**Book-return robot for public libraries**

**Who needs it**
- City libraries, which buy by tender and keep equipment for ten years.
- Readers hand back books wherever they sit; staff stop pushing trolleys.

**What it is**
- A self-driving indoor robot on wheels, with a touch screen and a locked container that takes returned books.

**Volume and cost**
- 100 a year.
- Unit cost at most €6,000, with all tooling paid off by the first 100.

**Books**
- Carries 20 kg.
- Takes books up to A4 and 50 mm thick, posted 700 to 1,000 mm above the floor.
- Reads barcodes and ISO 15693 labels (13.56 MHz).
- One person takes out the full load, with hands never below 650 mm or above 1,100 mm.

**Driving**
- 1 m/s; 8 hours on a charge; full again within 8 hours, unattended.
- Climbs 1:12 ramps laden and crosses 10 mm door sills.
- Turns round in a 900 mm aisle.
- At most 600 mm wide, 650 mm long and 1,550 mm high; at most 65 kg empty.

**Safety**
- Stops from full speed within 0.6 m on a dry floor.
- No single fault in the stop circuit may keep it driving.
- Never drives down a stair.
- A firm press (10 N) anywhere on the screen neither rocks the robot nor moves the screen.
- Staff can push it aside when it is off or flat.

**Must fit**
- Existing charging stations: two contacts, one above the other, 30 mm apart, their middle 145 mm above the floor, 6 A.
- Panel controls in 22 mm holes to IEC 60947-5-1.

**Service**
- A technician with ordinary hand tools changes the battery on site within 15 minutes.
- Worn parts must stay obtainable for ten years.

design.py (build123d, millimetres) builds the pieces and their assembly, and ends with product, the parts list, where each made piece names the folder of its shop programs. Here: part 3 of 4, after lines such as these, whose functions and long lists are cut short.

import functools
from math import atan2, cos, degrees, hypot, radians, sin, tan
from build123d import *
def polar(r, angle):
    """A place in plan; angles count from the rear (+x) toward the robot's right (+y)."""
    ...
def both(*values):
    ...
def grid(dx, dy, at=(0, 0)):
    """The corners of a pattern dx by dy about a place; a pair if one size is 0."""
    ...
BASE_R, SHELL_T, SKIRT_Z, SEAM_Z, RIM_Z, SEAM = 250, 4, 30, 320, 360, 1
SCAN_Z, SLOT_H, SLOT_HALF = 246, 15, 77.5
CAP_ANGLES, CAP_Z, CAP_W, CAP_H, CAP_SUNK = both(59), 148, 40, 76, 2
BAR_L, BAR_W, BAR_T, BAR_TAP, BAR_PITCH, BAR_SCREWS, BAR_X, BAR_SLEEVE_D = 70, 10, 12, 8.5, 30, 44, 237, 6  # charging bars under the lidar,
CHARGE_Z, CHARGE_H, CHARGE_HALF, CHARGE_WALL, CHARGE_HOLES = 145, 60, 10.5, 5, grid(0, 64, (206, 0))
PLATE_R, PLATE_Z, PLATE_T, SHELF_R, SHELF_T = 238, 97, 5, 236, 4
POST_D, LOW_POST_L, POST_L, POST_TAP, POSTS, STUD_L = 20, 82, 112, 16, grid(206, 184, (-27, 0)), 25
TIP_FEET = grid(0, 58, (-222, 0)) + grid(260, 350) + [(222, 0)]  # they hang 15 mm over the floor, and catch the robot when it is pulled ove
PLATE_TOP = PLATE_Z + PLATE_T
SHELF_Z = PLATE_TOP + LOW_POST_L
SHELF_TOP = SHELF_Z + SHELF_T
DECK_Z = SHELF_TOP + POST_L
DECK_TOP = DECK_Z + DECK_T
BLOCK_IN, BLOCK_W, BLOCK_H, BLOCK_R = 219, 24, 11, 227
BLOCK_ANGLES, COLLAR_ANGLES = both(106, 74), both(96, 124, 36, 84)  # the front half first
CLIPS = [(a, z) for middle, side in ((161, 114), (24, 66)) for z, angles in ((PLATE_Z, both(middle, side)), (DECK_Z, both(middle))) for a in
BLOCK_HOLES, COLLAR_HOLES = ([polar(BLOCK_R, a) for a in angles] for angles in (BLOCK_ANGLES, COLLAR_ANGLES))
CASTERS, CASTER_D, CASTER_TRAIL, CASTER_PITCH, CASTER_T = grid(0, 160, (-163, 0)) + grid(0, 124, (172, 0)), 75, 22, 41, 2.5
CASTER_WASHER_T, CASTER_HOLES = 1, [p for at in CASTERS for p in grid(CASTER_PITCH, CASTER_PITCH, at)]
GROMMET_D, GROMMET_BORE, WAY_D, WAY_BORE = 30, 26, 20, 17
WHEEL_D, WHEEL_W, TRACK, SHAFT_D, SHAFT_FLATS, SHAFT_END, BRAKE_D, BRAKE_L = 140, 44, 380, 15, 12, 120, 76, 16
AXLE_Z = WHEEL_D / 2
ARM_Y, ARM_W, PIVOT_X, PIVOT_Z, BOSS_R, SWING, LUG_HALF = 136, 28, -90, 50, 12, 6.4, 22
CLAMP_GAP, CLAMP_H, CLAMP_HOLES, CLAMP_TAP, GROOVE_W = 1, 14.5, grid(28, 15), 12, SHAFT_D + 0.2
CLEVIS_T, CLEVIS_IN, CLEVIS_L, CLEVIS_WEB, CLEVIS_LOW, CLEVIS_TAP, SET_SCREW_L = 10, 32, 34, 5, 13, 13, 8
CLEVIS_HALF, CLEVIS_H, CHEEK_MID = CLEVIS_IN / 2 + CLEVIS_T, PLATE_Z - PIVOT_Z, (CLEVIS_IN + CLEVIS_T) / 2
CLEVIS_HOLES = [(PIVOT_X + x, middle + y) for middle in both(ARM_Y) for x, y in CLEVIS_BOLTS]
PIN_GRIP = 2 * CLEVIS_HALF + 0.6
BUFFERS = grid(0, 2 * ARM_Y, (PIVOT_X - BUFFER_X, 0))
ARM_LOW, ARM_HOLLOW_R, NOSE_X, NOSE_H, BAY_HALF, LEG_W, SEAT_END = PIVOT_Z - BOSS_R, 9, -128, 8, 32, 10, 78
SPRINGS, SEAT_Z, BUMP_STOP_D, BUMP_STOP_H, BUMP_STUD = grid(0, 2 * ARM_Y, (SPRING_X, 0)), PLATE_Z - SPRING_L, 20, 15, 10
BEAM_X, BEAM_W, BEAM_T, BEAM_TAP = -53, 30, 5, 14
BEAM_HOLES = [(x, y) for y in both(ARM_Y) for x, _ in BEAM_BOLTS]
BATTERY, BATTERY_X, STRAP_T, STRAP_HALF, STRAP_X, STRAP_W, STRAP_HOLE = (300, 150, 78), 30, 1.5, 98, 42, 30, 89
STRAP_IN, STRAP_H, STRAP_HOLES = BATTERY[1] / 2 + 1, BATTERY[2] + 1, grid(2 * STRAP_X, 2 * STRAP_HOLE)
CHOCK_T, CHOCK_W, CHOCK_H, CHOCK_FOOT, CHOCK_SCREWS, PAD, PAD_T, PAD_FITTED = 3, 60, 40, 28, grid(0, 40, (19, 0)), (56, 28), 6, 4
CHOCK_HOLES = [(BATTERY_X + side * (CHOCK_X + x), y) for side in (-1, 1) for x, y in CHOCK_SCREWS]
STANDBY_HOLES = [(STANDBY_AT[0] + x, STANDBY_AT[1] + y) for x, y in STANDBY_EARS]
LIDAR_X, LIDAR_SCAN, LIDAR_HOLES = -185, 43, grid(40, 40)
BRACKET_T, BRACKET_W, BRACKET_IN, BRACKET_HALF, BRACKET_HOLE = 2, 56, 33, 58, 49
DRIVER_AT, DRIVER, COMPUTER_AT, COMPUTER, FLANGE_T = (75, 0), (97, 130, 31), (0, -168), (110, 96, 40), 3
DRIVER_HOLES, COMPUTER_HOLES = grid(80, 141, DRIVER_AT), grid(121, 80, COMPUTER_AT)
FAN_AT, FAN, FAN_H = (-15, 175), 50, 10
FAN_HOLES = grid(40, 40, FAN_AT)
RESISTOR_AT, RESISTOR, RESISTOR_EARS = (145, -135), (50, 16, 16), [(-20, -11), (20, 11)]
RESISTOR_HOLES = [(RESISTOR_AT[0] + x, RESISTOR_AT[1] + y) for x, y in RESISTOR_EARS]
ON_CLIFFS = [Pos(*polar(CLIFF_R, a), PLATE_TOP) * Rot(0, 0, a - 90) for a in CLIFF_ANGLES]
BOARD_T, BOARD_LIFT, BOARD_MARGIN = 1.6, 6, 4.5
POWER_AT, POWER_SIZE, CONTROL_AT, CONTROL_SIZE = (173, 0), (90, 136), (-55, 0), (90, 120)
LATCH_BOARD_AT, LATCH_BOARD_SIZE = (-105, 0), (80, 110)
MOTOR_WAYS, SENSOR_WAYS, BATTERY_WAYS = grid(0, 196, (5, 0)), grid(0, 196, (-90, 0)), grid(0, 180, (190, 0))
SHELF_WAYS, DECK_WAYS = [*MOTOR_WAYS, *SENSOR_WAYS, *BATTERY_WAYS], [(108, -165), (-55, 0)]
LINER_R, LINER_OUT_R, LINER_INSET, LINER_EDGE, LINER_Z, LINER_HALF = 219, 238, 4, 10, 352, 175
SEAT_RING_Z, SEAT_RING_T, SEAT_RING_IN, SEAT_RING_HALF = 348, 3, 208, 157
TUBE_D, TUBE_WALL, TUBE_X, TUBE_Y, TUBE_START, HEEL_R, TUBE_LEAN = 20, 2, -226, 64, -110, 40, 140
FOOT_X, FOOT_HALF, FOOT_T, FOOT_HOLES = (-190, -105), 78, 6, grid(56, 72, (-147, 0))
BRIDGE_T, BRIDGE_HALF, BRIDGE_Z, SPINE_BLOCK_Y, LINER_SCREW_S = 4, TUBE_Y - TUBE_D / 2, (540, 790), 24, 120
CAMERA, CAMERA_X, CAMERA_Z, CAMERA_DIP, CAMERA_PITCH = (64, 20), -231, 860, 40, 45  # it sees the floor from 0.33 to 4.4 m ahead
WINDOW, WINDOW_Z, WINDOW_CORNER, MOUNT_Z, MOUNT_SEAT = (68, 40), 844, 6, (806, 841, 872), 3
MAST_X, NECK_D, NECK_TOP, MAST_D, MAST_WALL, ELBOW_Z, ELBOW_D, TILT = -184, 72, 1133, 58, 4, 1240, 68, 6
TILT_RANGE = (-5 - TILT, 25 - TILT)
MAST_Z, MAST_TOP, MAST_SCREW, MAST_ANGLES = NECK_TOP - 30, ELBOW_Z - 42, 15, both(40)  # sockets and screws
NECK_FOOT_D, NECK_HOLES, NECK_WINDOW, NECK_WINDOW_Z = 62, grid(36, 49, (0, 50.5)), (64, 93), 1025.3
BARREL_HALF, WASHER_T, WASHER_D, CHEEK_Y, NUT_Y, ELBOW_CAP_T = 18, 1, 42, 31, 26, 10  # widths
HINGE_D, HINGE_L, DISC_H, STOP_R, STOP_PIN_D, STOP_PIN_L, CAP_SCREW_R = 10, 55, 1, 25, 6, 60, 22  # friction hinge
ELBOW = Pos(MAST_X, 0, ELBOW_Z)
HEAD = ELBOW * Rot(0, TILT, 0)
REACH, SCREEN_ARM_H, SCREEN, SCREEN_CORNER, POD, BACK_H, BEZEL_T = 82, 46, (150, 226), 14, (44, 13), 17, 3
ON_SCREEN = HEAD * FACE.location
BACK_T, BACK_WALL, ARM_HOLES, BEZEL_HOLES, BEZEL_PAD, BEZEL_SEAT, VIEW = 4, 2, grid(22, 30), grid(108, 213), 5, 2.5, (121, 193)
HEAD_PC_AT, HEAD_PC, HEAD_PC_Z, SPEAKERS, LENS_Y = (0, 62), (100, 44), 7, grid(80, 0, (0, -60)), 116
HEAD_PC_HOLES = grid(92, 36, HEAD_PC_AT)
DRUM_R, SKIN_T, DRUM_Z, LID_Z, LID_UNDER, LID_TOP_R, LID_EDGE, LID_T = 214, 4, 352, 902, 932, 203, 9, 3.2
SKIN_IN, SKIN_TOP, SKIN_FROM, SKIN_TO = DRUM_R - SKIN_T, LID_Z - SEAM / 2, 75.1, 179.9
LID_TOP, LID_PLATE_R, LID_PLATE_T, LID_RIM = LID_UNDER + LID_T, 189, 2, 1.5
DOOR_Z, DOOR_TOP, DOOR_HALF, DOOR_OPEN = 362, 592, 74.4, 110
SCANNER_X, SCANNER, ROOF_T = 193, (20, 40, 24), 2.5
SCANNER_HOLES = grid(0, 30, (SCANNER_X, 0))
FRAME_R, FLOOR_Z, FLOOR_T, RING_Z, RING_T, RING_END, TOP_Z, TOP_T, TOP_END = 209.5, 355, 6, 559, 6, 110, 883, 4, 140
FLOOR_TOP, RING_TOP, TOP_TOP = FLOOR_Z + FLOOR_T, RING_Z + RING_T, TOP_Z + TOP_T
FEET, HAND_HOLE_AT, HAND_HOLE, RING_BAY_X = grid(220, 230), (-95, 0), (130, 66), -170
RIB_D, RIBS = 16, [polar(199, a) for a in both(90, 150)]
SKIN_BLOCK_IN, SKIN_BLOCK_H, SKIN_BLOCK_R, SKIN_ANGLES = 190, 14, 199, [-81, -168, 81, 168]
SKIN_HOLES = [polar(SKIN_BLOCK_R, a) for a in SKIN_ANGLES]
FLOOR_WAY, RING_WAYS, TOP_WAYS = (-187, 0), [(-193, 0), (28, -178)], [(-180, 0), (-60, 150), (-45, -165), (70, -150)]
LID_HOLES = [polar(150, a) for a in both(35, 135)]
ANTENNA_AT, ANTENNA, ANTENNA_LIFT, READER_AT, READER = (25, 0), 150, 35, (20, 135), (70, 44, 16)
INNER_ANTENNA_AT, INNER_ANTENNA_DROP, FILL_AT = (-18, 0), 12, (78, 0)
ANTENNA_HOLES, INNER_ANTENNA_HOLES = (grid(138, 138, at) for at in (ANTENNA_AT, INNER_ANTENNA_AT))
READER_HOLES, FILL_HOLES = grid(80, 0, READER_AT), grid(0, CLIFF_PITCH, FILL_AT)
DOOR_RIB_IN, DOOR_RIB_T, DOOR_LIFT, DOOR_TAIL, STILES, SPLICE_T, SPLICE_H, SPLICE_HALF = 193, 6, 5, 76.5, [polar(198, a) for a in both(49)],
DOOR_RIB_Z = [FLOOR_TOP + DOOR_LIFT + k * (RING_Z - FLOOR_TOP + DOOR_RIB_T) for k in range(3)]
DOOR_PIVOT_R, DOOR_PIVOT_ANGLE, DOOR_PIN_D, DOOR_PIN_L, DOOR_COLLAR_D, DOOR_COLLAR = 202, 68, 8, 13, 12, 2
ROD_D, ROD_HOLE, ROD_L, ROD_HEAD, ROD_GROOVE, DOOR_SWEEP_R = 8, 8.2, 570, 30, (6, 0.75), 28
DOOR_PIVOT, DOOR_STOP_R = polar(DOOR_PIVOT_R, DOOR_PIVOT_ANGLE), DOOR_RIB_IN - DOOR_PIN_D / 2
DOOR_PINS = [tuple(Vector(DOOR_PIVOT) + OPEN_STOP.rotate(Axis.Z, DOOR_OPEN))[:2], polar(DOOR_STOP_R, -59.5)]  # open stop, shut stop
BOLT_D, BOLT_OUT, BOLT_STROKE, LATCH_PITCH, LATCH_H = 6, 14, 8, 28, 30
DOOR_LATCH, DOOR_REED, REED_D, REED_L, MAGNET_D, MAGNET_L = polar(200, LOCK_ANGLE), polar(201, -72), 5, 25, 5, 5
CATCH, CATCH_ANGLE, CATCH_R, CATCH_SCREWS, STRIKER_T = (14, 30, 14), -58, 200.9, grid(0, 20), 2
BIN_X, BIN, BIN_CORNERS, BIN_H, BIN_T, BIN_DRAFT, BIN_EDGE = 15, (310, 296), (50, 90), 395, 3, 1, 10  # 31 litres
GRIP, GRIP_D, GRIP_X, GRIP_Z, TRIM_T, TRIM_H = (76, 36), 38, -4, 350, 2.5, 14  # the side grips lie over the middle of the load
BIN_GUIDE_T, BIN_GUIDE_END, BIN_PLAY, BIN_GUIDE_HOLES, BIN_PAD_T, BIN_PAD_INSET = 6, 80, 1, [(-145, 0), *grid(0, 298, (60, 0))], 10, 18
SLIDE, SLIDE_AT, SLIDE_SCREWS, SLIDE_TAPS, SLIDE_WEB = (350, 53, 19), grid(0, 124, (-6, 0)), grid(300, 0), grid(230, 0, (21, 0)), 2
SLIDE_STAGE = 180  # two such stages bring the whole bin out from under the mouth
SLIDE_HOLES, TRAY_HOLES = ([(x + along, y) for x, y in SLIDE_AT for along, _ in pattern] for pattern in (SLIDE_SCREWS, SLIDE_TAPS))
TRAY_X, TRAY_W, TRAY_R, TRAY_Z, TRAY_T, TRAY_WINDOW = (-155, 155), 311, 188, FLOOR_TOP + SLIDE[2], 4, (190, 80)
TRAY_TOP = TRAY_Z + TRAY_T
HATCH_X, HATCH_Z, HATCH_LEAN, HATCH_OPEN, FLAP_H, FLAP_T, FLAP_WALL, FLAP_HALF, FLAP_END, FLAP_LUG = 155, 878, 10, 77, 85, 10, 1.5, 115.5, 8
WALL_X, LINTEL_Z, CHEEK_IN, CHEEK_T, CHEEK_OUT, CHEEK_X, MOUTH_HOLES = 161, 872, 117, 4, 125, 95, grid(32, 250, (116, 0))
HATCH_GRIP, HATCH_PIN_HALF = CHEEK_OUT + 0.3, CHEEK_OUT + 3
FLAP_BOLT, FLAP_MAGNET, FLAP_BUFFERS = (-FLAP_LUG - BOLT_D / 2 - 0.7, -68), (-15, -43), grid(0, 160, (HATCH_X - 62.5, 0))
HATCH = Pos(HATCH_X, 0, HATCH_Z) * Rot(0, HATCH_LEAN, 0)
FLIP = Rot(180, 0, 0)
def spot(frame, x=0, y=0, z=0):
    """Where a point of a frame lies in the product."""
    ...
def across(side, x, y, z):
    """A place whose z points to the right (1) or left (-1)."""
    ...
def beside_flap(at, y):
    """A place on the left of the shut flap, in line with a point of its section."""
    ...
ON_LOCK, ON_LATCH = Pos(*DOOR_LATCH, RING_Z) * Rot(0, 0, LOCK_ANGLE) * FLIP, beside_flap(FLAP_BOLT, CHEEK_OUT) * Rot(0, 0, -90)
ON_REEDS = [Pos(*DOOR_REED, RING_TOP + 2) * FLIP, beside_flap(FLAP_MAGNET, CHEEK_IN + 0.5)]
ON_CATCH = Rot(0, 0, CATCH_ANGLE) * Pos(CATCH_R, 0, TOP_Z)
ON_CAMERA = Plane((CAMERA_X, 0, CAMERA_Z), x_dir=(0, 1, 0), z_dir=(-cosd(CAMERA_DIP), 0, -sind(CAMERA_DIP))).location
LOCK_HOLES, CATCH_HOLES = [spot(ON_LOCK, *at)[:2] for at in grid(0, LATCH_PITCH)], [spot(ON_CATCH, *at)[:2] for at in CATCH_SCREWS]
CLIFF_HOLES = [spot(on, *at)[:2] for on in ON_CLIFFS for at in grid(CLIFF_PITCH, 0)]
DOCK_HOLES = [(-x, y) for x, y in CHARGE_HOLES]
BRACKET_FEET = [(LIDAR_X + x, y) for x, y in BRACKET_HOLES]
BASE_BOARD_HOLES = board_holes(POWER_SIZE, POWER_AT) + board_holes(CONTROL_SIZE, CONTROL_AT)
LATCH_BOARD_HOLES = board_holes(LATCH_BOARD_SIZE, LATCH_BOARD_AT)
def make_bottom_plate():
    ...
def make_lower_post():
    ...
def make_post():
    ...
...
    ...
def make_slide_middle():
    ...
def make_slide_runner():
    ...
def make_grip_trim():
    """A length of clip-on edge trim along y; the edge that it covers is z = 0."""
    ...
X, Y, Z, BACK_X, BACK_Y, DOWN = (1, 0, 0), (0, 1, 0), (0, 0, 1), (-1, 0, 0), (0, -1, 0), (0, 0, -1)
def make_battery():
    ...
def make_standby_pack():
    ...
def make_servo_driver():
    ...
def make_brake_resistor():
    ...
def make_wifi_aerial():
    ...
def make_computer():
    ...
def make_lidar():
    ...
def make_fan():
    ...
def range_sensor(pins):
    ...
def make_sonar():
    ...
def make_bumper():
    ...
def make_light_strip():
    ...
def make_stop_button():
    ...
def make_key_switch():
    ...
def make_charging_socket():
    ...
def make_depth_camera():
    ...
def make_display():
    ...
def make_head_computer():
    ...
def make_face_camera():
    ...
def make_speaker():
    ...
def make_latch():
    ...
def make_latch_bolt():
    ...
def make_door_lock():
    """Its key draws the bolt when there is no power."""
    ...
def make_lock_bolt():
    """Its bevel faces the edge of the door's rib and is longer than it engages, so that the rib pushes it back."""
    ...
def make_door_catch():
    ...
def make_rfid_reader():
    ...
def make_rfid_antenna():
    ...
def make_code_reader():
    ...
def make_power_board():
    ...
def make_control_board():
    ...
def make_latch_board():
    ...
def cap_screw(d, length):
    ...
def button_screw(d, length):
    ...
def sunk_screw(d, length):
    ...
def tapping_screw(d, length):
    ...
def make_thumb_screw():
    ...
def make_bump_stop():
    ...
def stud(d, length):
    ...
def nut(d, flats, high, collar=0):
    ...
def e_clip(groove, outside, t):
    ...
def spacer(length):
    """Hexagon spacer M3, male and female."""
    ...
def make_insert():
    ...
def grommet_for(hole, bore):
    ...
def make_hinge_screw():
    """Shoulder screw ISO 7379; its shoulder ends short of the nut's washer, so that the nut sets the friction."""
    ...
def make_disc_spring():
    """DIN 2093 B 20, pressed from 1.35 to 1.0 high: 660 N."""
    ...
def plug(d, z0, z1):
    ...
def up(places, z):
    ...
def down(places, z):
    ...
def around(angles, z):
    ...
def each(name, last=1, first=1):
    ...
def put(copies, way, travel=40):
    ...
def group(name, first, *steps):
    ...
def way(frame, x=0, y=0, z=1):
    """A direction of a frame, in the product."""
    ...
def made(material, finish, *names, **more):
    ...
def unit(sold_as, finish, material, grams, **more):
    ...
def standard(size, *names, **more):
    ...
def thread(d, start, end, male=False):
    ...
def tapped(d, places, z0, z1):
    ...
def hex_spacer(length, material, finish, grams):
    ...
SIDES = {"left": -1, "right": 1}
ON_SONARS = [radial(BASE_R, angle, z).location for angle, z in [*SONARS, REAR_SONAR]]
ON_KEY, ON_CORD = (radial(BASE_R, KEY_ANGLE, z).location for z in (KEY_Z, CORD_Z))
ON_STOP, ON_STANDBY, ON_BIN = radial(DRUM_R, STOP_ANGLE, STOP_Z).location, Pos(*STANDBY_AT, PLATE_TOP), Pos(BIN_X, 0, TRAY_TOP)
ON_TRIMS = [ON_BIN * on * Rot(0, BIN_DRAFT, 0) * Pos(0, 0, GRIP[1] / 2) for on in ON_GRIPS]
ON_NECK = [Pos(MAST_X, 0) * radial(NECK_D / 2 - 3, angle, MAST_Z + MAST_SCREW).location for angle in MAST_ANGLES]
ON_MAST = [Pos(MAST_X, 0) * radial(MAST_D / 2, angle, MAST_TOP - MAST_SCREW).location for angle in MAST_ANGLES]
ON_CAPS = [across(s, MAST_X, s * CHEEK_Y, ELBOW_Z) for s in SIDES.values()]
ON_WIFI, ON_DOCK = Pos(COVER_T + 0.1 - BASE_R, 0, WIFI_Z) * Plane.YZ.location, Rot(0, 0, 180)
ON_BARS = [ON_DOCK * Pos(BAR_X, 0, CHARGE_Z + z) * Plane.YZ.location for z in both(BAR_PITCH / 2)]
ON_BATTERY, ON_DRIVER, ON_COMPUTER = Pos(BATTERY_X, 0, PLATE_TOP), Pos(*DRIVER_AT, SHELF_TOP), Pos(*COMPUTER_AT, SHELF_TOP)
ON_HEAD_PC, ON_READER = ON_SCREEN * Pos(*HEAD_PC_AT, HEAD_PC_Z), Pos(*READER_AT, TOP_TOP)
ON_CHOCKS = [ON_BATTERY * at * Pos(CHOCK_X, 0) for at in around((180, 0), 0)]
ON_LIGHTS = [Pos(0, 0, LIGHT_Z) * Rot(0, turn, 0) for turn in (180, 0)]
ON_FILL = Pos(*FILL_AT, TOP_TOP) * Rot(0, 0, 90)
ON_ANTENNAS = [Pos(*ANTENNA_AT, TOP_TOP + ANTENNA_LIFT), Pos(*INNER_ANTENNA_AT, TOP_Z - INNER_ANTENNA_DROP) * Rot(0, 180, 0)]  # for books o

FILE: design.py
LIDAR_Z, CLAMP_Z = SCAN_Z - LIDAR_SCAN, AXLE_Z - CLAMP_GAP / 2

if __name__ == "__main__":
    post, low_post, strap, chock, battery_pad = make_post(), make_lower_post(), make_battery_strap(), make_battery_chock(), make_battery_pad()
    cliff_sensor, sonar, antenna, thumb_screw = range_sensor(3), make_sonar(), make_rfid_antenna(), make_thumb_screw()
    grommet, drum_grommet, shell_clip, light_strip = grommet_for(GROMMET_D, GROMMET_BORE), grommet_for(WAY_D, WAY_BORE), make_shell_clip(), make_light_strip()
    caster_plate, caster_fork, caster_wheel, stator, wheel = make_caster_plate(), make_caster_fork(), make_caster_wheel(), make_motor_stator(), make_motor_wheel()
    arm, clamp, clevis, arm_bush, pivot_pin = make_arm(), make_axle_clamp(), make_clevis(), make_arm_bush(), make_pivot_pin()
    arm_buffer, arm_spring, bump_stop, grip_trim = make_arm_buffer(), make_arm_spring(), make_bump_stop(), make_grip_trim()
    slide_rail, slide_middle, slide_runner = make_slide_rail(), make_slide_middle(), make_slide_runner()
    bar, side_cap, shell_block, collar_block, spine_block = make_charging_bar(), make_side_cap(), make_shell_block(), make_collar_block(), make_spine_block()
    tube, insert, washer, disc_spring, elbow_cap, speaker = make_spine_tube(), make_insert(), make_friction_washer(), make_disc_spring(), make_elbow_cap(), make_speaker()
    foot, lower_rib, upper_rib, skin_block, door_rib, door_pin = make_drum_foot(), make_lower_rib(), make_upper_rib(), make_skin_block(), make_door_rib(), make_door_pin()
    bumpon, liner_spacer, m5_washer = plug(10, -3, 0), ring(10, 4.3, 4), ring(10, 5.3, CASTER_WASHER_T)
    reed, magnet, bar_sleeve = plug(REED_D, 0, REED_L), plug(MAGNET_D, 0, MAGNET_L), ring(BAR_SLEEVE_D, 4.2, CHARGE_WALL)
    m3x6, m3x8, m3x14, m5x8, m5x16 = button_screw(3, 6), button_screw(3, 8), button_screw(3, 14), button_screw(5, 8), cap_screw(5, 16)
    m4x8, m4x12, m4x16, m4x50, low_m6x16, set_screw = button_screw(4, 8), button_screw(4, 12), button_screw(4, 16), cap_screw(4, 50), button_screw(6, 16), stud(5, SET_SCREW_L)
    m6x16, m6x25, m8x25, m6_stud, m8_nut = cap_screw(6, 16), cap_screw(6, 25), cap_screw(8, 25), stud(6, STUD_L), nut(8, 13, 6.8, 2.4)
    sunk_m3, sunk_m4, sunk_m6, panel_nut, clip_8, clip_4 = sunk_screw(3, 8), sunk_screw(4, 10), sunk_screw(6, 16), nut(22, 26, 5), e_clip(8, 16, 1), e_clip(4, 9, 0.7)
    short_tapper, tapper, long_tapper = tapping_screw(2.2, 6.5), tapping_screw(2.9, 9.5), tapping_screw(3.5, 13)
    board_spacer, antenna_spacer, hanger, lid_spacer = spacer(BOARD_LIFT), spacer(ANTENNA_LIFT), spacer(INNER_ANTENNA_DROP), spacer(LID_UNDER - TOP_TOP)
    arm_ys, sides = both(ARM_Y), both(1)

    assembly = Compound(children=[
        Pos(0, 0, PLATE_Z) * make_bottom_plate(),  # Bottom plate-1
        *[at * caster_plate for at in up(CASTERS, PLATE_Z)],  # Caster plate
        *[at * caster_fork for at in up(CASTERS, PLATE_Z)],  # Caster fork
        *[at * Pos(CASTER_TRAIL, 0) * caster_wheel for at in up(CASTERS, CASTER_D / 2)],  # Caster wheel
        *[at * m5_washer for at in down(CASTER_HOLES, PLATE_Z - CASTER_T)],  # Caster washer
        *[at * m5x8 for at in down(CASTER_HOLES, PLATE_Z - CASTER_T - CASTER_WASHER_T)],  # Caster screw
        *[at * low_post for at in down(TIP_FEET, PLATE_Z)],  # Anti-tip foot
        *[at * sunk_m6 for at in up(TIP_FEET, PLATE_TOP)],  # Foot screw
        *[Pos(PIVOT_X, s * ARM_Y, PIVOT_Z) * Rot(0, 0, 90 - 90 * s) * clevis for s in sides],  # Clevis
        *[at * m5x16 for at in up(CLEVIS_HOLES, PLATE_TOP)],  # Clevis screw
        *[at * set_screw for at in down(grid(0, 2 * (ARM_Y + CHEEK_MID), (PIVOT_X, 0)), PIVOT_Z - PIN_R - SET_SCREW_L)],  # Set screw
        *[Pos(0, y) * arm for y in arm_ys],  # Arm
        *[across(-s, PIVOT_X, y + s * ARM_W / 2, PIVOT_Z) * arm_bush for y in arm_ys for s in sides],  # Arm bush
        *[across(-s, PIVOT_X, s * (ARM_Y + CLEVIS_HALF), PIVOT_Z) * pivot_pin for s in sides],  # Pivot pin
        *[across(-s, PIVOT_X, s * (ARM_Y + CLEVIS_HALF - PIN_GRIP), PIVOT_Z) * Rot(0, 0, 90 * s) * clip_8 for s in sides],  # Pivot clip
        *[across(s, 0, s * TRACK / 2, AXLE_Z) * stator for s in sides],  # Hub motor stator
        *[across(s, 0, s * TRACK / 2, AXLE_Z) * wheel for s in sides],  # Hub motor wheel
        *[Pos(0, y, CLAMP_Z) * clamp for y in arm_ys],  # Axle clamp
        *[Pos(0, y) * at * m6x25 for y in arm_ys for at in down(CLAMP_HOLES, CLAMP_Z - CLAMP_H)],  # Clamp screw
        Pos(0, 0, ARM_LOW - BEAM_T) * make_twist_beam(),  # Twist beam-1
        *[at * low_m6x16 for at in down(BEAM_HOLES, ARM_LOW - BEAM_T)],  # Beam screw
        *[at * arm_spring for at in up(SPRINGS, SEAT_Z)],  # Arm spring
        *[at * bump_stop for at in up(SPRINGS, SEAT_Z) + down(SPRINGS, PLATE_Z)],  # Bump stop
        *[at * arm_buffer for at in down(BUFFERS, PLATE_Z)],  # Arm buffer
        ON_BATTERY * make_battery(),  # Battery-1
        *[Pos(x, 0, PLATE_TOP) * strap for x in both(STRAP_X)],  # Battery strap
        *[at * m4x8 for at in up(STRAP_HOLES, PLATE_TOP + STRAP_T)],  # Strap screw
        *[at * chock for at in ON_CHOCKS],  # Battery chock
        *[at * Pos(-PAD_T, 0, CHOCK_H - PAD[1] / 2 - 2) * Plane.YZ.location * battery_pad for at in ON_CHOCKS],  # Battery pad
        *[at * m4x8 for at in up(CHOCK_HOLES[:2], PLATE_TOP + CHOCK_T)],  # Chock screw
        ON_STANDBY * make_standby_pack(),  # Standby pack-1
        *[at * thumb_screw for at in up(CHOCK_HOLES[2:], PLATE_TOP + CHOCK_T) + up(STANDBY_HOLES, PLATE_TOP + FLANGE_T)],  # Thumb screw
        *[at * cliff_sensor for at in ON_CLIFFS],  # Cliff sensor
        *[at * m3x6 for at in up(CLIFF_HOLES, PLATE_TOP + 2)],  # Cliff screw
        ON_DOCK * make_charging_block(),  # Charging block-1
        *[at * bar for at in ON_BARS],  # Charging bar
        *[at * Pos(-BAR_SCREWS / 2, 0, -CHARGE_WALL) * bar_sleeve for at in ON_BARS],  # Bar sleeve
        *[at * Pos(x, 0, -CHARGE_WALL) * FLIP * m4x12 for at in ON_BARS for x in both(BAR_SCREWS / 2)],  # Bar screw
        *[at * m4x12 for at in up(DOCK_HOLES, PLATE_TOP + 8)],  # Charging screw
        *[at * low_post for at in up(POSTS, PLATE_TOP)],  # Lower post
        *[at * post for at in up(POSTS, SHELF_TOP)],  # Post
        *[at * m6x16 for at in down(POSTS, PLATE_Z) + up(POSTS, DECK_TOP)],  # Post screw
        *[at * m6_stud for at in up(POSTS, SHELF_Z + (SHELF_T + STUD_L) / 2) + up(RIBS, RING_Z + (RING_T + STUD_L) / 2)],  # Stud
        Pos(0, 0, SHELF_Z) * make_shelf(),  # Shelf-1

        *[at * grommet for at in up(SHELF_WAYS, SHELF_TOP) + up(DECK_WAYS, DECK_TOP) + up(MOTOR_WAYS, PLATE_TOP) + up([FLOOR_WAY], FLOOR_TOP)],  # Grommet
        *[at * drum_grommet for at in up(RING_WAYS, RING_TOP) + up(TOP_WAYS, TOP_TOP)],  # Drum grommet
        Pos(LIDAR_X, 0, SHELF_TOP) * make_lidar_bracket(),  # Lidar bracket-1
        Pos(LIDAR_X, 0, LIDAR_Z) * make_lidar(),  # Lidar-1
        *[Pos(LIDAR_X, 0) * at * m3x6 for at in down(LIDAR_HOLES, LIDAR_Z - BRACKET_T)],  # Lidar screw
        *[at * m3x6 for at in up(BRACKET_FEET, SHELF_TOP + BRACKET_T)],  # Bracket screw
        ON_DRIVER * make_servo_driver(),  # Servo driver-1
        ON_COMPUTER * make_computer(),  # Computer-1
        *[at * m3x8 for at in up(DRIVER_HOLES + COMPUTER_HOLES, SHELF_TOP + FLANGE_T) + up(READER_HOLES, TOP_TOP + FLANGE_T)],  # Unit screw
        Pos(*RESISTOR_AT, SHELF_TOP) * make_brake_resistor(),  # Brake resistor-1
        *[at * m3x6 for at in up(RESISTOR_HOLES, SHELF_TOP + 2)],  # Resistor screw
        Pos(*FAN_AT, SHELF_TOP) * make_fan(),  # Fan-1
        *[at * m3x14 for at in up(FAN_HOLES, SHELF_TOP + FAN_H)],  # Fan screw
        Pos(*POWER_AT, SHELF_TOP + BOARD_LIFT) * make_power_board(),  # Power board-1
        Pos(*CONTROL_AT, SHELF_TOP + BOARD_LIFT) * make_control_board(),  # Control board-1
        Pos(*LATCH_BOARD_AT, TOP_TOP + BOARD_LIFT) * make_latch_board(),  # Latch board-1
        *[at * board_spacer for at in up(BASE_BOARD_HOLES, SHELF_TOP) + up(LATCH_BOARD_HOLES, TOP_TOP)],  # Board spacer
        *[Pos(0, 0, BOARD_LIFT + BOARD_T) * at * m3x6 for at in up(BASE_BOARD_HOLES, SHELF_TOP) + up(LATCH_BOARD_HOLES, TOP_TOP)],  # Board screw
        Pos(0, 0, DECK_Z) * make_deck(),  # Deck-1
        make_front_shell(),  # Front shell-1
        make_rear_shell(),  # Rear shell-1
        *[at * shell_block for at in around(BLOCK_ANGLES, DECK_TOP)],  # Shell block
        *[Rot(0, 0, angle) * Pos(0, 0, z + PLATE_T / 2) * shell_clip for angle, z in CLIPS],  # Shell clip
        *[at * m4x16 for at in up(BLOCK_HOLES, DECK_TOP + BLOCK_H)],  # Shell screw
        *[at * side_cap for at in around(CAP_ANGLES, CAP_Z)],  # Side cap
        *[at * sonar for at in ON_SONARS],  # Ultrasonic sensor
        make_bumper(),  # Bumper-1
        *[at * light_strip for at in ON_LIGHTS],  # Light strip
        ON_KEY * make_key_switch(),  # Key switch-1
        ON_CORD * make_charging_socket(),  # Charging socket-1
        ON_STOP * make_stop_button(),  # Emergency stop button-1
        *[at * Pos(0, 0, -SHELL_T - 0.5) * FLIP * panel_nut for at in (ON_KEY, ON_STOP, ON_CORD)],  # Panel nut
        Pos(0, 0, DECK_TOP) * make_spine_foot(),  # Spine foot-1
        *[Pos(0, y) * tube for y in both(TUBE_Y)],  # Spine tube
        ON_BRIDGE[0] * Pos(0, 0, -BRIDGE_T) * make_lower_bridge(),  # Lower bridge-1
        ON_BRIDGE[1] * Pos(0, 0, -BRIDGE_T) * make_camera_bridge(),  # Camera bridge-1
        ON_HEAD_PLATE * Pos(0, 0, -BRIDGE_T) * make_head_plate(),  # Head plate-1
        *[at * m8x25 for at in up(FOOT_HOLES, DECK_TOP + FOOT_T)],  # Spine bolt
        *[at * m8_nut for at in down(FOOT_HOLES, DECK_Z)],  # Spine nut
        ON_CAMERA * make_depth_camera(),  # Depth camera-1
        *[ON_CAMERA * at * m3x8 for at in down(grid(CAMERA_PITCH, 0), -MOUNT_SEAT)],  # Camera screw
        make_camera_mount(),  # Camera mount-1
        *[ON_BRIDGE[1] * at * long_tapper for at in up(MOUNT_HOLES, 0)],  # Mount screw
        ON_WIFI * make_wifi_aerial(),  # Wi-Fi aerial-1
        make_spine_cover(),  # Spine cover-1
        make_rear_collar(),  # Rear collar-1
        *[at * collar_block for at in around(COLLAR_ANGLES, DECK_TOP)],  # Collar block
        *[Pos(0, 0, z) * Rot(turn, 0, 0) * spine_block for z in BRIDGE_Z for turn in (180, 0)],  # Spine block
        *[on * at * long_tapper for on in ON_BRIDGE for at in up(SPINE_BLOCK_HOLES, 0)],  # Cover screw
        Pos(0, 0, SEAT_RING_Z) * make_seat_ring(),  # Seat ring-1
        *[at * m4x50 for at in up(COLLAR_HOLES, SEAT_RING_Z + SEAT_RING_T)],  # Collar screw
        make_spine_liner(),  # Spine liner-1
        *[at * liner_spacer for at in LINER_SEATS],  # Liner spacer
        *[at * Pos(0, 0, -TUBE_X - LINER_R + 0.03) * m4x12 for at in LINER_SEATS],  # Liner screw
        make_neck(),  # Neck-1
        *[ON_HEAD_PLATE * at * insert for at in up(NECK_HOLES, -BRIDGE_T)],  # Insert
        *[ON_HEAD_PLATE * at * m4x12 for at in up(NECK_HOLES, 0)],  # Neck screw
        Pos(MAST_X, 0) * make_mast(),  # Mast-1
        *[at * m4x8 for at in ON_NECK],  # Mast screw
        *[at * m4x12 for at in ON_MAST],  # Yoke screw
        ELBOW * make_yoke(),  # Yoke-1
        *[at * Pos(0, 0, -MAST_WALL - 0.4) * insert for at in ON_MAST],  # Insert
        HEAD * make_screen_arm(),  # Screen arm-1
        *[ON_SCREEN * at * insert for at in up(ARM_HOLES, 0)],  # Insert
        *[across(s, MAST_X, s * BARREL_HALF, ELBOW_Z) * washer for s in sides],  # Friction washer
        *[across(s, MAST_X, -NUT_Y - 2 - DISC_H, ELBOW_Z) * disc_spring for s in (1, -1)],  # Disc spring
        across(-1, MAST_X, -NUT_Y, ELBOW_Z) * ring(20, 10.5, 2),  # Seat washer-1
        across(-1, MAST_X, -NUT_Y - 2 * DISC_H - 2, ELBOW_Z) * make_hinge_screw(),  # Hinge screw-1
        across(1, MAST_X, NUT_Y, ELBOW_Z) * ring(16, 8.4, 1.6),  # Hinge washer-1
        across(1, MAST_X, NUT_Y + 1.6, ELBOW_Z) * m8_nut,  # Hinge nut-1
        HEAD * across(-1, STOP_R, STOP_PIN_L / 2, 0) * plug(STOP_PIN_D, 0, STOP_PIN_L),  # Stop pin-1
        *[at * elbow_cap for at in ON_CAPS],  # Elbow cap
        *[on * at * tapper for on in ON_CAPS for at in up(grid(0, 2 * CAP_SCREW_R), 3)],  # Elbow screw
        ON_SCREEN * make_screen_back(),  # Screen back-1
        *[ON_SCREEN * at * m4x12 for at in up(ARM_HOLES, BACK_T)],  # Screen screw
        ON_HEAD_PC * make_head_computer(),  # Interface computer-1
        *[ON_SCREEN * at * short_tapper for at in up(HEAD_PC_HOLES, HEAD_PC_Z + BOARD_T)],  # Interface screw
        *[ON_SCREEN * at * speaker for at in up(SPEAKERS, BACK_T)],  # Speaker
        ON_SCREEN * make_bezel(),  # Bezel-1
        ON_SCREEN * make_display(),  # Display-1
        ON_SCREEN * Pos(0, LENS_Y, BACK_H) * make_face_camera(),  # Face camera-1
        *[ON_SCREEN * at * tapper for at in down(BEZEL_HOLES, BEZEL_SEAT)],  # Bezel screw
        *[at * foot for at in up(FEET, DECK_TOP)],  # Drum foot
        *[at * m6x16 for at in down(FEET, DECK_Z)],  # Deck screw
        Pos(0, 0, FLOOR_Z) * make_drum_floor(),  # Drum floor-1
        *[at * sunk_m6 for at in up(FEET, FLOOR_TOP)],  # Floor screw
        *[at * lower_rib for at in up(RIBS, FLOOR_TOP)],  # Lower rib
        Pos(0, 0, RING_Z) * make_drum_ring(),  # Drum ring-1
        *[at * upper_rib for at in up(RIBS, RING_TOP)],  # Upper rib
        Pos(0, 0, TOP_Z) * make_drum_top(),  # Drum top-1
        *[at * m6x16 for at in down(RIBS, FLOOR_Z) + up(RIBS, TOP_TOP)],  # Rib screw
        make_left_skin(),  # Left skin-1
        make_right_skin(),  # Right skin-1
        make_rear_panel(),  # Rear panel-1
        *[at * skin_block for a in SKIN_ANGLES for at in around([a], FLOOR_TOP) + around([a], TOP_Z - SKIN_BLOCK_H)],  # Skin block
        *[at * long_tapper for at in down(SKIN_HOLES, FLOOR_Z) + up(SKIN_HOLES, TOP_TOP)],  # Skin screw
        make_door(),  # Door-1
        make_door_splice(),  # Door splice-1
        *[Pos(0, 0, z) * door_rib for z in DOOR_RIB_Z],  # Door rib
        *[at * lower_rib for z in DOOR_RIB_Z[:2] for at in up(STILES, z + DOOR_RIB_T)],  # Door stile
        *[at * m6_stud for at in up(STILES, DOOR_RIB_Z[1] + (DOOR_RIB_T + STUD_L) / 2)],  # Stud
        *[at * low_m6x16 for at in down(STILES, DOOR_RIB_Z[0]) + up(STILES, DOOR_RIB_Z[2] + DOOR_RIB_T)],  # Stile screw
        Pos(*DOOR_PIVOT, FLOOR_TOP) * ring(14, ROD_HOLE, DOOR_LIFT),  # Thrust spacer-1
        Pos(*DOOR_PIVOT, TOP_TOP) * make_door_rod(),  # Door rod-1
        Pos(*DOOR_PIVOT, TOP_TOP) * e_clip(6, 12, 0.7),  # Rod clip-1
        *[Pos(0, 0, DOOR_COLLAR) * at * door_pin for at in up(DOOR_PINS, FLOOR_TOP) + up(DOOR_PINS, RING_TOP)],  # Door pin
        *[at * m4x12 for at in down(DOOR_PINS, FLOOR_Z) + down(DOOR_PINS, RING_Z)],  # Door screw
        ON_LOCK * make_door_lock(),  # Door lock-1
        ON_LOCK * make_lock_bolt(),  # Lock bolt-1
        *[at * m3x8 for at in down(LOCK_HOLES, RING_Z - 2)],  # Lock screw
        ON_CATCH * make_door_catch(),  # Magnet catch-1
        ON_CATCH * Pos(CATCH[0] / 2, 0, -CATCH[2] / 2) * Plane.YZ.location * plug(12, 0, STRIKER_T),  # Striker-1
        *[at * m3x8 for at in up(CATCH_HOLES, TOP_TOP)],  # Catch screw
        ON_LATCH * make_latch(),  # Latch solenoid-1
        ON_LATCH * make_latch_bolt(),  # Latch bolt-1
        *[ON_LATCH * at * tapper for at in up(grid(0, LATCH_PITCH), 2)],  # Latch screw
        ON_REEDS[0] * reed,  # Reed switch-1
        ON_REEDS[1] * reed,  # Flap reed switch-1
        Pos(*DOOR_REED, RING_Z) * FLIP * nut(REED_D, 8, 2.7),  # Reed nut-1
        *[at * magnet for at in (Pos(*DOOR_REED, DOOR_RIB_Z[1]), beside_flap(FLAP_MAGNET, FLAP_HALF - MAGNET_L))],  # Magnet
        make_mouth(),  # Mouth-1
        *[at * long_tapper for at in up(MOUTH_HOLES, TOP_TOP)],  # Mouth screw
        Pos(SCANNER_X, 0, SKIN_TOP - ROOF_T) * make_code_reader(),  # Code reader-1
        *[at * m3x8 for at in up(SCANNER_HOLES, SKIN_TOP)],  # Reader screw
        HATCH * make_flap(),  # Flap-1
        across(1, HATCH_X, 0, HATCH_Z) * make_hatch_pin(),  # Hatch pin-1
        *[across(s, HATCH_X, s * HATCH_GRIP, HATCH_Z) * Rot(0, 0, 90 * s) * clip_4 for s in sides],  # Hatch clip
        *[at * bumpon for at in up(FLAP_BUFFERS, TOP_Z)],  # Flap buffer
        *[at * slide_rail for at in up(SLIDE_AT, FLOOR_TOP)],  # Slide rail
        *[at * slide_middle for at in up(SLIDE_AT, FLOOR_TOP)],  # Slide middle
        *[at * slide_runner for at in up(SLIDE_AT, FLOOR_TOP)],  # Slide runner
        *[at * m4x8 for at in up(SLIDE_HOLES, FLOOR_TOP + SLIDE_WEB)],  # Slide screw
        Pos(0, 0, TRAY_Z) * make_tray(),  # Tray-1
        *[at * sunk_m4 for at in up(TRAY_HOLES, TRAY_TOP)],  # Tray screw
        Pos(0, 0, TRAY_TOP) * make_bin_guide(),  # Bin guide-1
        *[at * m4x12 for at in up(BIN_GUIDE_HOLES, TRAY_TOP + BIN_GUIDE_T)],  # Guide screw
        ON_BIN * make_bin(),  # Bin-1
        *[at * grip_trim for at in ON_TRIMS],  # Grip trim
        ON_BIN * Pos(0, 0, BIN_T) * make_bin_pad(),  # Bin pad-1
        ON_FILL * range_sensor(4),  # Fill sensor-1
        *[at * m3x6 for at in up(FILL_HOLES, TOP_TOP + 2)],  # Sensor screw
        ON_READER * make_rfid_reader(),  # RFID reader-1
        *[at * antenna_spacer for at in up(ANTENNA_HOLES, TOP_TOP)],  # Antenna spacer
        *[at * hanger for at in down(INNER_ANTENNA_HOLES, TOP_Z)],  # Hanger spacer
        *[at * antenna for at in ON_ANTENNAS],  # RFID antenna
        *[at * m3x6 for at in up(ANTENNA_HOLES, TOP_TOP + ANTENNA_LIFT + BOARD_T) + down(INNER_ANTENNA_HOLES, TOP_Z - INNER_ANTENNA_DROP - BOARD_T)],  # Antenna screw
        *[at * lid_spacer for at in up(LID_HOLES, TOP_TOP)],  # Lid spacer
        make_lid(),  # Lid-1
        *[at * sunk_m3 for at in up(LID_HOLES, LID_TOP)],  # Lid screw
        Pos(0, 0, LID_TOP) * make_lid_plate(),  # Lid plate-1
    ])

    WHITE, BLACK, ANODISED = "#eef0ef paint", "#141416 paint", "#18181a anodised"
    HUB_MOTOR = "5.5 inch servo hub motor 24 V 150 W, 5 N m rated, 9 N m peak, with 1024-line magnetic encoder and spring-applied brake 6 N m"
    CASTER = "swivel plate caster 75 mm, polyurethane tread, 60 kg"
    LATCH = "solenoid bolt 12 V 0.35 A, 5 N, stroke 8 mm, spring-thrown, with position switch"
    LOCK = "solenoid lock 12 V 0.35 A, 5 N, stroke 8 mm, bevelled spring-thrown bolt, with position switch and key release"
    BALL_SLIDE = f"three-member over-travel ball slide 350 x 53 x 19, travel {2 * SLIDE_STAGE}, with end stops and hold-in detent, 40 kg a pair lying flat"
    pieces = {
        **made("mild steel S235", "zinc steel", "Bottom plate", "Arm", "Twist beam", "Axle clamp", "Battery chock"),
        **made("spring steel", "steel", "Arm spring"),
        **made("steel DC01", "zinc steel", "Battery strap"),
        **made("mild steel S235", "dark grey paint", "Spine foot", "Spine tube", "Lower bridge", "Camera bridge", "Head plate"),
        **made("stainless steel 303", "stainless steel", "Pivot pin", "Door rod", "Hatch pin"),
        **made("steel C45", "zinc steel", "Door pin"),
        **made("phosphor bronze", "bronze", "Arm bush"),
        **made("brass C360", "nickel", "Charging bar"),
        **made("aluminium 5052-H32", "aluminium", "Deck", "Drum top", "Tray"),
        **made("aluminium 5052-H32", ANODISED, "Shelf", "Lidar bracket", "Drum floor", "Drum ring", "Door rib"),
        **made("aluminium 6061-T6", ANODISED, "Post", "Lower post", "Clevis"),
        **made("aluminium 6061-T6", ANODISED, "Anti-tip foot", folder="lower_post"),
        **made("aluminium 6061-T6", "aluminium", "Door stile", folder="lower_rib"),
        **made("aluminium 6061-T6", "aluminium", "Drum foot", "Lower rib", "Upper rib"),
        **made("aluminium 6063-T6", ANODISED, "Mast",
               threads=[thread(4, *[(*polar(MAST_D / 2 - deep, a), MAST_Z + MAST_SCREW) for deep in (0, MAST_WALL)]) for a in MAST_ANGLES]),
        **made("acetal (POM)", "black plastic", "Friction washer", "Bin guide"),
        **made("ABS", WHITE, "Front shell", "Rear shell", "Spine cover", "Rear collar", "Left skin", "Right skin", "Rear panel"),
        **made("ABS", "#141416 plastic", "Spine liner", "Seat ring", "Door", "Door splice", "Lid", "Shell block", "Shell clip", "Collar block", "Spine block", "Skin block"),
        **made("HDPE", "grey plastic", "Bin"),
        **made("acrylic", "#141416 plastic", "Lid plate"),
        **made("PA12", WHITE, "Side cap", "Mouth"),
        **made("PA12", BLACK, "Neck", "Yoke", "Screen arm", "Elbow cap", "Screen back", "Bezel"),
        **made("PA12", "black plastic", "Charging block", "Camera mount", "Flap"),
        **made("foam", "dark grey foam", "Battery pad", "Bin pad"),
        **made("rubber NR", "black rubber", "Arm buffer"),
        **made("FR4", "green", "Power board", "Control board", "Latch board"),
        "Hub motor stator": unit(HUB_MOTOR, "steel", "steel", 1950),
        "Hub motor wheel": unit(HUB_MOTOR, "black rubber", "aluminium", 1400),
        "Caster plate": unit(CASTER, "zinc steel", "steel", 80),
        "Caster fork": unit(CASTER, "zinc steel", "steel", 125),
        "Caster wheel": unit(CASTER, "dark grey plastic", "PA6", 130),
        "Battery": unit("LiFePO4 battery pack 25.6 V 30 Ah with BMS protection, thermistor, fuel gauge on CAN and 20 A fuse", "#23406e plastic", "ABS", 7000),
        "Standby pack": unit("NiMH battery pack 24 V 0.8 Ah in a flanged case, with resettable fuse and lead", "black plastic", "ABS", 300),
        "Servo driver": unit("dual hub servo driver 24 V, 2 x 15 A, CAN, with logic supply, stop input, forward limit input, brake terminals and chopper", ANODISED, "aluminium", 430),
        "Brake resistor": unit("aluminium-housed brake resistor 5 ohm 50 W, with leads", "aluminium", "aluminium", 35),
        "Wi-Fi aerial": unit("self-adhesive Wi-Fi aerial 2.4 and 5 GHz, with coax lead and SMA plug", "black plastic", "ABS", 6),
        "Computer": unit("fanless navigation computer 9-36 V 25 W with Wi-Fi socket and two PoE ports", ANODISED, "aluminium", 650),
        "Lidar": unit("2D lidar scanner 270 degrees, 25 m, Ethernet with PoE, 4 W", "black plastic", "PC", 130, threads=tapped(3, LIDAR_HOLES, 0, 6)),
        "Fan": unit("fan 50 x 10, 12 V 1 W", "black plastic", "PBT", 20),
        "Cliff sensor": unit("infrared cliff sensor 3.3 V", "black plastic", "ABS", 5),
        "Ultrasonic sensor": unit("ultrasonic range sensor 40 kHz 3.3 V", WHITE, "ABS", 10),
        "Bumper": unit("safety edge switch 22 x 7, self-adhesive, 8k2 end resistor", "black rubber", "rubber EPDM", 120),
        "Light strip": unit("blue LED neon-flex strip 6 x 8, self-adhesive, with socket, 12 V 3 W", "#2a14ff plastic", "PVC", 40),
        "Key switch": unit("flush key switch 22 mm, three positions with centre off, two NO contacts, 30 V DC 5 A", "stainless steel", "stainless steel", 45, threads=[thread(22, (0, 0, 0), (0, 0, -16), True)]),
        "Charging socket": unit("two-pole panel socket 22 mm for a plug-in charger, 30 V DC 10 A", "black plastic", "PA6", 30, threads=[thread(22, (0, 0, 0), (0, 0, -16), True)]),
        "Emergency stop button": unit("emergency stop button 22 mm, latching, two NC contacts, 3 A", "red plastic", "PA6", 45, threads=[thread(22, (0, 0, 0), (0, 0, -16), True)]),
        "Panel nut": unit("panel nut M22 x 1", "nickel", "brass", 8, threads=tapped(22, [(0, 0)], 0, 5)),
        "Depth camera": unit("stereo depth camera module 87 x 58 degrees, USB, 2 W", "black plastic", "aluminium", 40, threads=tapped(3, grid(CAMERA_PITCH, 0), 0, 6)),
        "Display": unit("8.9 inch touch display module 3 W", "#0b0d14 plastic", "glass", 290),
        "Interface computer": unit("Android single-board computer with PoE and audio amplifier, 6 W", "green plastic", "FR4", 45),
        "Face camera": unit("USB camera module with microphone 5 V", "black plastic", "ABS", 4),
        "Speaker": unit("loudspeaker 30 x 20, 8 ohm 1 W", "black plastic", "ABS", 7),
        "Latch solenoid": unit(LATCH, "zinc steel", "steel", 40),
        "Latch bolt": unit(LATCH, "steel", "steel", 8),
        "Door lock": unit(LOCK, "blackened steel", "steel", 75),
        "Lock bolt": unit(LOCK, "steel", "steel", 8),
        "Magnet catch": unit("magnetic door catch 20 N", "black plastic", "ABS", 14, threads=tapped(3, CATCH_SCREWS, 0, -6)),
        "Striker": unit("self-adhesive steel disc 12 x 2", "zinc steel", "steel", 2),
        "Slide rail": unit(BALL_SLIDE, "zinc steel", "steel", 370),
        "Slide middle": unit(BALL_SLIDE, "zinc steel", "steel", 320),
        "Slide runner": unit(BALL_SLIDE, "zinc steel", "steel", 210, threads=tapped(4, SLIDE_TAPS, SLIDE[2], 10)),
        "Grip trim": unit(f"clip-on edge trim for a 3 mm wall, with steel core, {GRIP[0]} long", "black plastic", "PVC", 8),
        "Bump stop": unit("rubber buffer 20 x 15 with stud M6 x 10", "black rubber", "rubber NR", 12, threads=[thread(6, (0, 0, 0), (0, 0, -BUMP_STUD), True)]),
        "Fill sensor": unit("time-of-flight range sensor 8 x 8 zones, 60 degrees, I2C, 3.3 V", "black plastic", "ABS", 5),
        "Reed switch": unit("reed switch in a threaded barrel M5 x 25, 0.5 A", "stainless steel", "stainless steel", 4, threads=[thread(REED_D, (0, 0, 0), (0, 0, REED_L), True)]),
        "Flap reed switch": unit("reed switch in a plain barrel 5 x 25, 0.5 A", "black plastic", "PA6", 2),
        "RFID reader": unit("RFID reader 13.56 MHz ISO 15693, two antenna ports, 12 V 3 W", "aluminium", "aluminium", 80),
        "RFID antenna": unit("RFID pad antenna 150 x 150 with ferrite backing", "green plastic", "FR4", 170),
        "Code reader": unit("barcode and card reader module 5 V 1 W", "black plastic", "ABS", 35, threads=tapped(3, [(0, y) for x, y in SCANNER_HOLES], 0, -6)),
        "Grommet": unit("open rubber grommet for a 30 mm hole", "black rubber", "rubber", 2),
        "Drum grommet": unit("open rubber grommet for a 20 mm hole", "black rubber", "rubber", 1),
        "Bar sleeve": unit("brass spacer 6 x 4.2 x 5", "brass", "brass", 0.6),
        "Board spacer": hex_spacer(BOARD_LIFT, "brass", "brass", 1.3),
        "Antenna spacer": hex_spacer(ANTENNA_LIFT, "nylon", "white plastic", 1),
        "Hanger spacer": hex_spacer(INNER_ANTENNA_DROP, "brass", "brass", 2.5),
        "Thrust spacer": unit("nylon spacer 14 x 8.2 x 5", "black plastic", "PA6", 0.6),
        "Thumb screw": unit("knurled thumb screw DIN 464 M4 x 8", "zinc steel", "steel", 8, threads=[thread(4, (0, 0, 0), (0, 0, -8), True)]),
        "Lid spacer": hex_spacer(LID_UNDER - TOP_TOP, "brass", "brass", 10),
        "Liner spacer": unit("nylon spacer 10 x 4.3 x 4", "black plastic", "PA6", 0.3),
        "Hinge screw": unit("shoulder screw ISO 7379 10 x 55, M8", "blackened steel", "steel", 48, threads=[thread(8, (0, 0, -HINGE_L), (0, 0, -HINGE_L - 13), True)]),
        "Disc spring": unit("disc spring DIN 2093 B 20 x 10.2 x 0.8", "blackened steel", "spring steel", 1.4),
        **standard("ISO7380 M3x6", "Cliff screw", "Lidar screw", "Bracket screw", "Board screw", "Resistor screw", "Sensor screw", "Antenna screw"),
        **standard("ISO7380 M3x8", "Unit screw", "Camera screw", "Reader screw", "Lock screw", "Catch screw"),
        **standard("ISO7380 M3x14", "Fan screw"),
        **standard("ISO7380 M4x8", "Strap screw", "Chock screw", "Slide screw", "Mast screw", finish="blackened steel"),
        **standard("ISO7380 M4x12", "Bar screw", "Charging screw", "Liner screw", "Neck screw", "Yoke screw", "Screen screw", "Door screw", "Guide screw", finish="blackened steel"),
        **standard("ISO7380 M4x16", "Shell screw"),
        **standard("ISO4762 M4x50", "Collar screw", finish="blackened steel"),
        **standard("ISO7380 M5x8", "Caster screw"),
        **standard("ISO4762 M5x16", "Clevis screw"),
        **standard("ISO4026 M5x8", "Set screw"),
        **standard("ISO7380 M6x16", "Stile screw", "Beam screw"),
        **standard("ISO4762 M6x16", "Post screw", "Deck screw", "Rib screw"),
        **standard("ISO4762 M6x25", "Clamp screw"),
        **standard("ISO4762 M8x25", "Spine bolt"),
        **standard("ISO10642 M3x8", "Lid screw"),
        **standard("ISO10642 M4x10", "Tray screw"),
        **standard("ISO10642 M6x16", "Floor screw", "Foot screw"),
        **standard("ISO4026 M6x25", "Stud"),
        **standard("ISO4035 M5", "Reed nut"),
        **standard("ISO7040 M8", "Spine nut", "Hinge nut"),
        **standard("ISO7089 M5", "Caster washer"),
        **standard("ISO7089 M8", "Hinge washer"),
        **standard("ISO7089 M10", "Seat washer"),
        **standard("ISO2338 6x60", "Stop pin"),
        **standard("MAGNET 5x5", "Magnet"),
        **standard("DIN6799 8", "Pivot clip"),
        **standard("DIN6799 6", "Rod clip"),
        **standard("DIN6799 4", "Hatch clip"),
        **standard("INSERT M4x8", "Insert"),
        **standard("FOOT 10x3", "Flap buffer"),
        **standard("TAPPING 2.2x6.5", "Interface screw"),
        **standard("TAPPING 2.9x9.5", "Elbow screw", "Bezel screw", "Latch screw", finish="blackened steel"),
        **standard("TAPPING 3.5x13", "Cover screw", "Mount screw", "Skin screw", "Mouth screw"),
    }

    bodies = {"frame": ["Bottom plate-1"],
              "arms": [*each("Arm", 2), "Twist beam-1", *each("Beam screw", 4), *each("Axle clamp", 2), *each("Clamp screw", 8), *each("Hub motor stator", 2),
                       *each("Arm bush", 4), *each("Bump stop", 2)]}
    # the drive wheels stand up to 10 mm over or under the plane of the casters
    joints = [{"name": "suspension", "type": "hinge", "on": "frame", "moves": "arms", "at": (PIVOT_X, 0, PIVOT_Z), "axis": Y, "range": both(SWING)}]

    stops = [{"joint": "suspension", "at": SWING, "between": ["Arm-1", "Arm buffer-1"]}, {"joint": "suspension", "at": -SWING, "between": ["Bump stop-1", "Bump stop-3"]}]
    springs = [{"copy": f"Arm spring-{k}", "from": ["arms", (*at, SEAT_Z)], "to": ["frame", (*at, PLATE_Z)]} for k, at in enumerate(SPRINGS, 1)]
    drives, wheels = [], []
    for k, (side, s) in enumerate(SIDES.items(), 1):
        bodies[f"{side} wheel"] = [f"Hub motor wheel-{k}"]
        joints.append({"name": f"{side} wheel", "type": "hinge", "on": "arms", "moves": f"{side} wheel", "at": (0, s * TRACK / 2, AXLE_Z), "axis": Y})
        drives.append({"joint": f"{side} wheel", "by": [f"Hub motor stator-{k}", f"Hub motor wheel-{k}"], "rated": 5, "peak": 9, "speed": 820, "brake": True})  # 1 m/s
        wheels.append([f"{side} wheel", f"Hub motor wheel-{k}"])
    for k, (x, y) in enumerate(CASTERS, 1):
        bodies[f"caster fork {k}"], bodies[f"caster wheel {k}"] = [f"Caster fork-{k}"], [f"Caster wheel-{k}"]
        joints += [{"name": f"caster swivel {k}", "type": "hinge", "on": "frame", "moves": f"caster fork {k}", "at": (x, y, PLATE_Z - 10), "axis": Z},
                   {"name": f"caster wheel {k}", "type": "hinge", "on": f"caster fork {k}", "moves": f"caster wheel {k}", "at": (x + CASTER_TRAIL, y, CASTER_D / 2), "axis": Y}]
        wheels.append([f"caster wheel {k}", f"Caster wheel-{k}"])
    for name, on, case, bolt in (("door latch", ON_LOCK, "Door lock-1", "Lock bolt-1"), ("hatch latch", ON_LATCH, "Latch solenoid-1", "Latch bolt-1")):
        bodies[name] = [bolt]
        joints.append({"name": name, "type": "slide", "on": "frame", "moves": name, "at": spot(on, z=7), "axis": way(on), "range": [0, BOLT_STROKE]})
        stops += [{"joint": name, "at": at, "between": [bolt, case]} for at in (0, BOLT_STROKE)]
        drives.append({"joint": name, "by": [case, bolt], "rated": 5, "peak": 5, "speed": 80})
    bodies |= {
        "screen": ["Screen arm-1", "Stop pin-1", "Screen back-1", "Interface computer-1", "Bezel-1", "Display-1", "Face camera-1", *each("Insert", 10, 7),
                   *each("Screen screw", 4), *each("Interface screw", 4), *each("Speaker", 2), *each("Bezel screw", 4)],
        "flap": ["Flap-1", "Magnet-2"],
        "door": ["Door-1", "Rear panel-1", "Door splice-1", *each("Door rib", 3), *each("Door stile", 4), *each("Stile screw", 4), *each("Stud", 10, 9), "Magnet-1", "Striker-1"],
        "left slide": ["Slide middle-1"],
        "right slide": ["Slide middle-2"],
        "tray": ["Tray-1", "Bin guide-1", *each("Slide runner", 2), *each("Tray screw", 4), *each("Guide screw", 3)],
        "bin": ["Bin-1", "Bin pad-1", *each("Grip trim", 3)],
    }
    door_open, slides_out = {"door latch": BOLT_STROKE, "door": DOOR_OPEN}, {"left slide": SLIDE_STAGE, "right slide": SLIDE_STAGE}
    tray_out = slides_out | {"tray": SLIDE_STAGE}
    joints += [
        {"name": "screen tilt", "type": "hinge", "on": "frame", "moves": "screen", "at": spot(ELBOW), "axis": Y, "range": TILT_RANGE, "holds_by": ["Friction washer-2", "Screen arm-1"]},
        {"name": "hatch", "type": "hinge", "on": "frame", "moves": "flap", "at": spot(HATCH), "axis": Y, "range": [0, HATCH_OPEN], "holds_by": "hand", "after": {"hatch latch": BOLT_STROKE}},
        {"name": "door", "type": "hinge", "on": "frame", "moves": "door", "at": (*DOOR_PIVOT, DOOR_RIB_Z[1]), "axis": Z, "range": [0, DOOR_OPEN], "after": {"door latch": BOLT_STROKE}},
        *[{"name": name, "type": "slide", "on": "frame", "moves": name, "at": (*at, FLOOR_TOP), "axis": X, "range": [0, SLIDE_STAGE], "after": door_open | first}
          for name, at, first in zip(slides_out, SLIDE_AT, ({}, {"left slide": SLIDE_STAGE}))],
        {"name": "tray", "type": "slide", "on": "left slide", "moves": "tray", "at": (0, 0, TRAY_Z), "axis": X, "range": [0, SLIDE_STAGE], "after": door_open | slides_out},
        {"name": "bin", "type": "slide", "on": "tray", "moves": "bin", "at": spot(ON_BIN), "axis": Z, "range": [0, 200], "comes_out": True, "holds_by": "hand",
         "after": door_open | tray_out},  # it is lifted straight off by its side grips
    ]
    stops += [
        *[{"joint": "screen tilt", "at": at, "between": ["Stop pin-1", "Yoke-1"]} for at in TILT_RANGE],
        {"joint": "hatch", "at": 0, "between": ["Flap-1", "Mouth-1"]},
        {"joint": "hatch", "at": HATCH_OPEN, "between": ["Flap-1", "Flap buffer-1"]},
        *[{"joint": "door", "at": at, "between": ["Door rib-1", pin]} for at, pin in ((0, "Door pin-2"), (DOOR_OPEN, "Door pin-1"))],
        *[{"joint": name, "at": at, "between": [f"Slide middle-{k}", f"Slide rail-{k}"]} for k, name in enumerate(slides_out, 1) for at in (0, SLIDE_STAGE)],
        *[{"joint": "tray", "at": at, "between": ["Slide runner-1", "Slide middle-1"]} for at in (0, SLIDE_STAGE)],
        {"joint": "bin", "at": 0, "between": ["Bin-1", "Tray-1"]},
    ]

    def joined(how, host, *copies):
        return [[copy, host, how] for copy in copies]

    joins = [
        # screws, studs and reed switches in tapped metal go in with a thread lock that is safe on plastics; it is not listed
        *joined("press", "Arm-1", *each("Arm bush", 2)), *joined("press", "Arm-2", *each("Arm bush", 4, 3)),
        *[[f"Hub motor stator-{k}", f"Axle clamp-{k}", "clamp"] for k in (1, 2)],
        *[[f"Battery pad-{k}", f"Battery chock-{k}", "glue"] for k in (1, 2)],
        *joined("glue", "Bottom plate-1", *each("Arm buffer", 2)),
        # grommets are buttoned in and hold by their lips
        *joined("press", "Shelf-1", *each("Grommet", 6)), *joined("press", "Deck-1", *each("Grommet", 8, 7)), *joined("press", "Bottom plate-1", *each("Grommet", 10, 9)),
        ["Grommet-11", "Drum floor-1", "press"], *joined("press", "Drum ring-1", *each("Drum grommet", 2)), *joined("press", "Drum top-1", *each("Drum grommet", 6, 3)),
        # the frame is the bonding jig: blocks and clips are fitted to it first, and each cover, shimmed to its seams, is bonded to them with gap-filling methacrylate
        # sensors are set in silicone; strips, aerial and striker are self-adhesive
        *joined("glue", "Front shell-1", *each("Shell block", 2), *each("Shell clip", 6), *each("Ultrasonic sensor", 4), "Bumper-1", "Light strip-1"),
        *joined("glue", "Rear shell-1", *each("Shell block", 4, 3), *each("Shell clip", 12, 7), *each("Side cap", 2), "Light strip-2", "Ultrasonic sensor-5"),
        *joined("glue", "Spine cover-1", *each("Collar block", 4), *each("Spine block", 4), "Wi-Fi aerial-1"),
        *joined("glue", "Rear collar-1", *each("Collar block", 8, 5)),
        *joined("glue", "Spine liner-1", *each("Liner spacer", 3)),
        *joined("glue", "Left skin-1", *each("Skin block", 4)), *joined("glue", "Right skin-1", *each("Skin block", 8, 5)),
        *joined("glue", "Door-1", *each("Door rib", 2), "Door splice-1"), *joined("glue", "Rear panel-1", "Door rib-3", "Door splice-1", "Striker-1"),
        ["Thrust spacer-1", "Drum floor-1", "glue"], ["Flap reed switch-1", "Mouth-1", "glue"],
        # the spine frame is MAG-welded in a jig
        *[[plate, tube, "weld"] for plate in ("Spine foot-1", "Lower bridge-1", "Camera bridge-1", "Head plate-1") for tube in each("Spine tube", 2)],
        # the knurled inserts are pressed in hot
        *joined("press", "Neck-1", *each("Insert", 4)), *joined("press", "Yoke-1", *each("Insert", 6, 5)),
        *joined("press", "Screen arm-1", *each("Insert", 10, 7)), ["Stop pin-1", "Screen arm-1", "glue"],
        *joined("glue", "Screen back-1", *each("Speaker", 2)), *joined("glue", "Bezel-1", "Display-1", "Face camera-1"),  # double-sided tape
        ["Magnet-1", "Door rib-2", "glue"], ["Magnet-2", "Flap-1", "glue"], *joined("glue", "Drum top-1", *each("Flap buffer", 2)), ["Bin pad-1", "Bin-1", "rests"],
        *joined("clamp", "Bin-1", *each("Grip trim", 3)),
        ["Lid plate-1", "Lid-1", "glue"],  # re-usable tape: a suction cup lifts the plate off the lid's screws
    ]

    front, rear = way(ON_SCREEN), way(ON_SCREEN, z=-1)
    order = [
        {"put": ["Bottom plate-1"]},
        put(each("Lower post", 4), Z), put(each("Post screw", 4), DOWN), put(each("Stud", 4), Z),
        put(each("Clevis", 2) + each("Arm buffer", 2) + each("Bump stop", 4, 3), DOWN), put(each("Clevis screw", 8) + each("Grommet", 10, 9), Z), put(each("Arm spring", 2), DOWN),
        *[step for k, s in ((1, -1), (2, 1)) for step in (
            group(f"arm {k}", f"Arm-{k}", put(f"Arm bush-{2 * k - 1}", BACK_Y), put(f"Arm bush-{2 * k}", Y), put(f"Bump stop-{k}", Z)), put(f"@arm {k}", DOWN, 80),
            put(f"Pivot pin-{k}", (0, s, 0), 70), put([f"Pivot clip-{k}", f"Set screw-{k}"], DOWN),
            put([f"Hub motor stator-{k}", f"Hub motor wheel-{k}"], DOWN, 110))],
        put([*each("Axle clamp", 2), "Twist beam-1"], DOWN), put(each("Clamp screw", 8) + each("Beam screw", 4), DOWN, 50),
        *[put([f"Caster plate-{k}", f"Caster fork-{k}", f"Caster wheel-{k}"], DOWN) for k in range(1, 5)],
        put(each("Caster washer", 16), DOWN, 110), put(each("Caster screw", 16), DOWN, 110),
        put(each("Anti-tip foot", len(TIP_FEET)), DOWN), put(each("Foot screw", len(TIP_FEET)), Z),
        put(each("Cliff sensor", 3), Z), put(each("Cliff screw", 6), Z),
        put(each("Battery strap", 2), Z), put(each("Strap screw", 4), Z),
        group("front chock", "Battery chock-1", put("Battery pad-1", X)), put("@front chock", Z), put(each("Chock screw", 2), Z), put("Battery-1", X, 370),
        group("rear chock", "Battery chock-2", put("Battery pad-2", BACK_X)), put("@rear chock", X, 70), put("Standby pack-1", Z), put(each("Thumb screw", 4), Z),
        group("contacts", "Charging block-1", put(each("Charging bar", 2), BACK_X), put(each("Bar sleeve", 2), X), put(each("Bar screw", 4), X)),
        put("@contacts", Z), put(each("Charging screw", 2), Z),
        put("Shelf-1", Z), put(each("Grommet", 6), Z), put(each("Post", 4), Z),
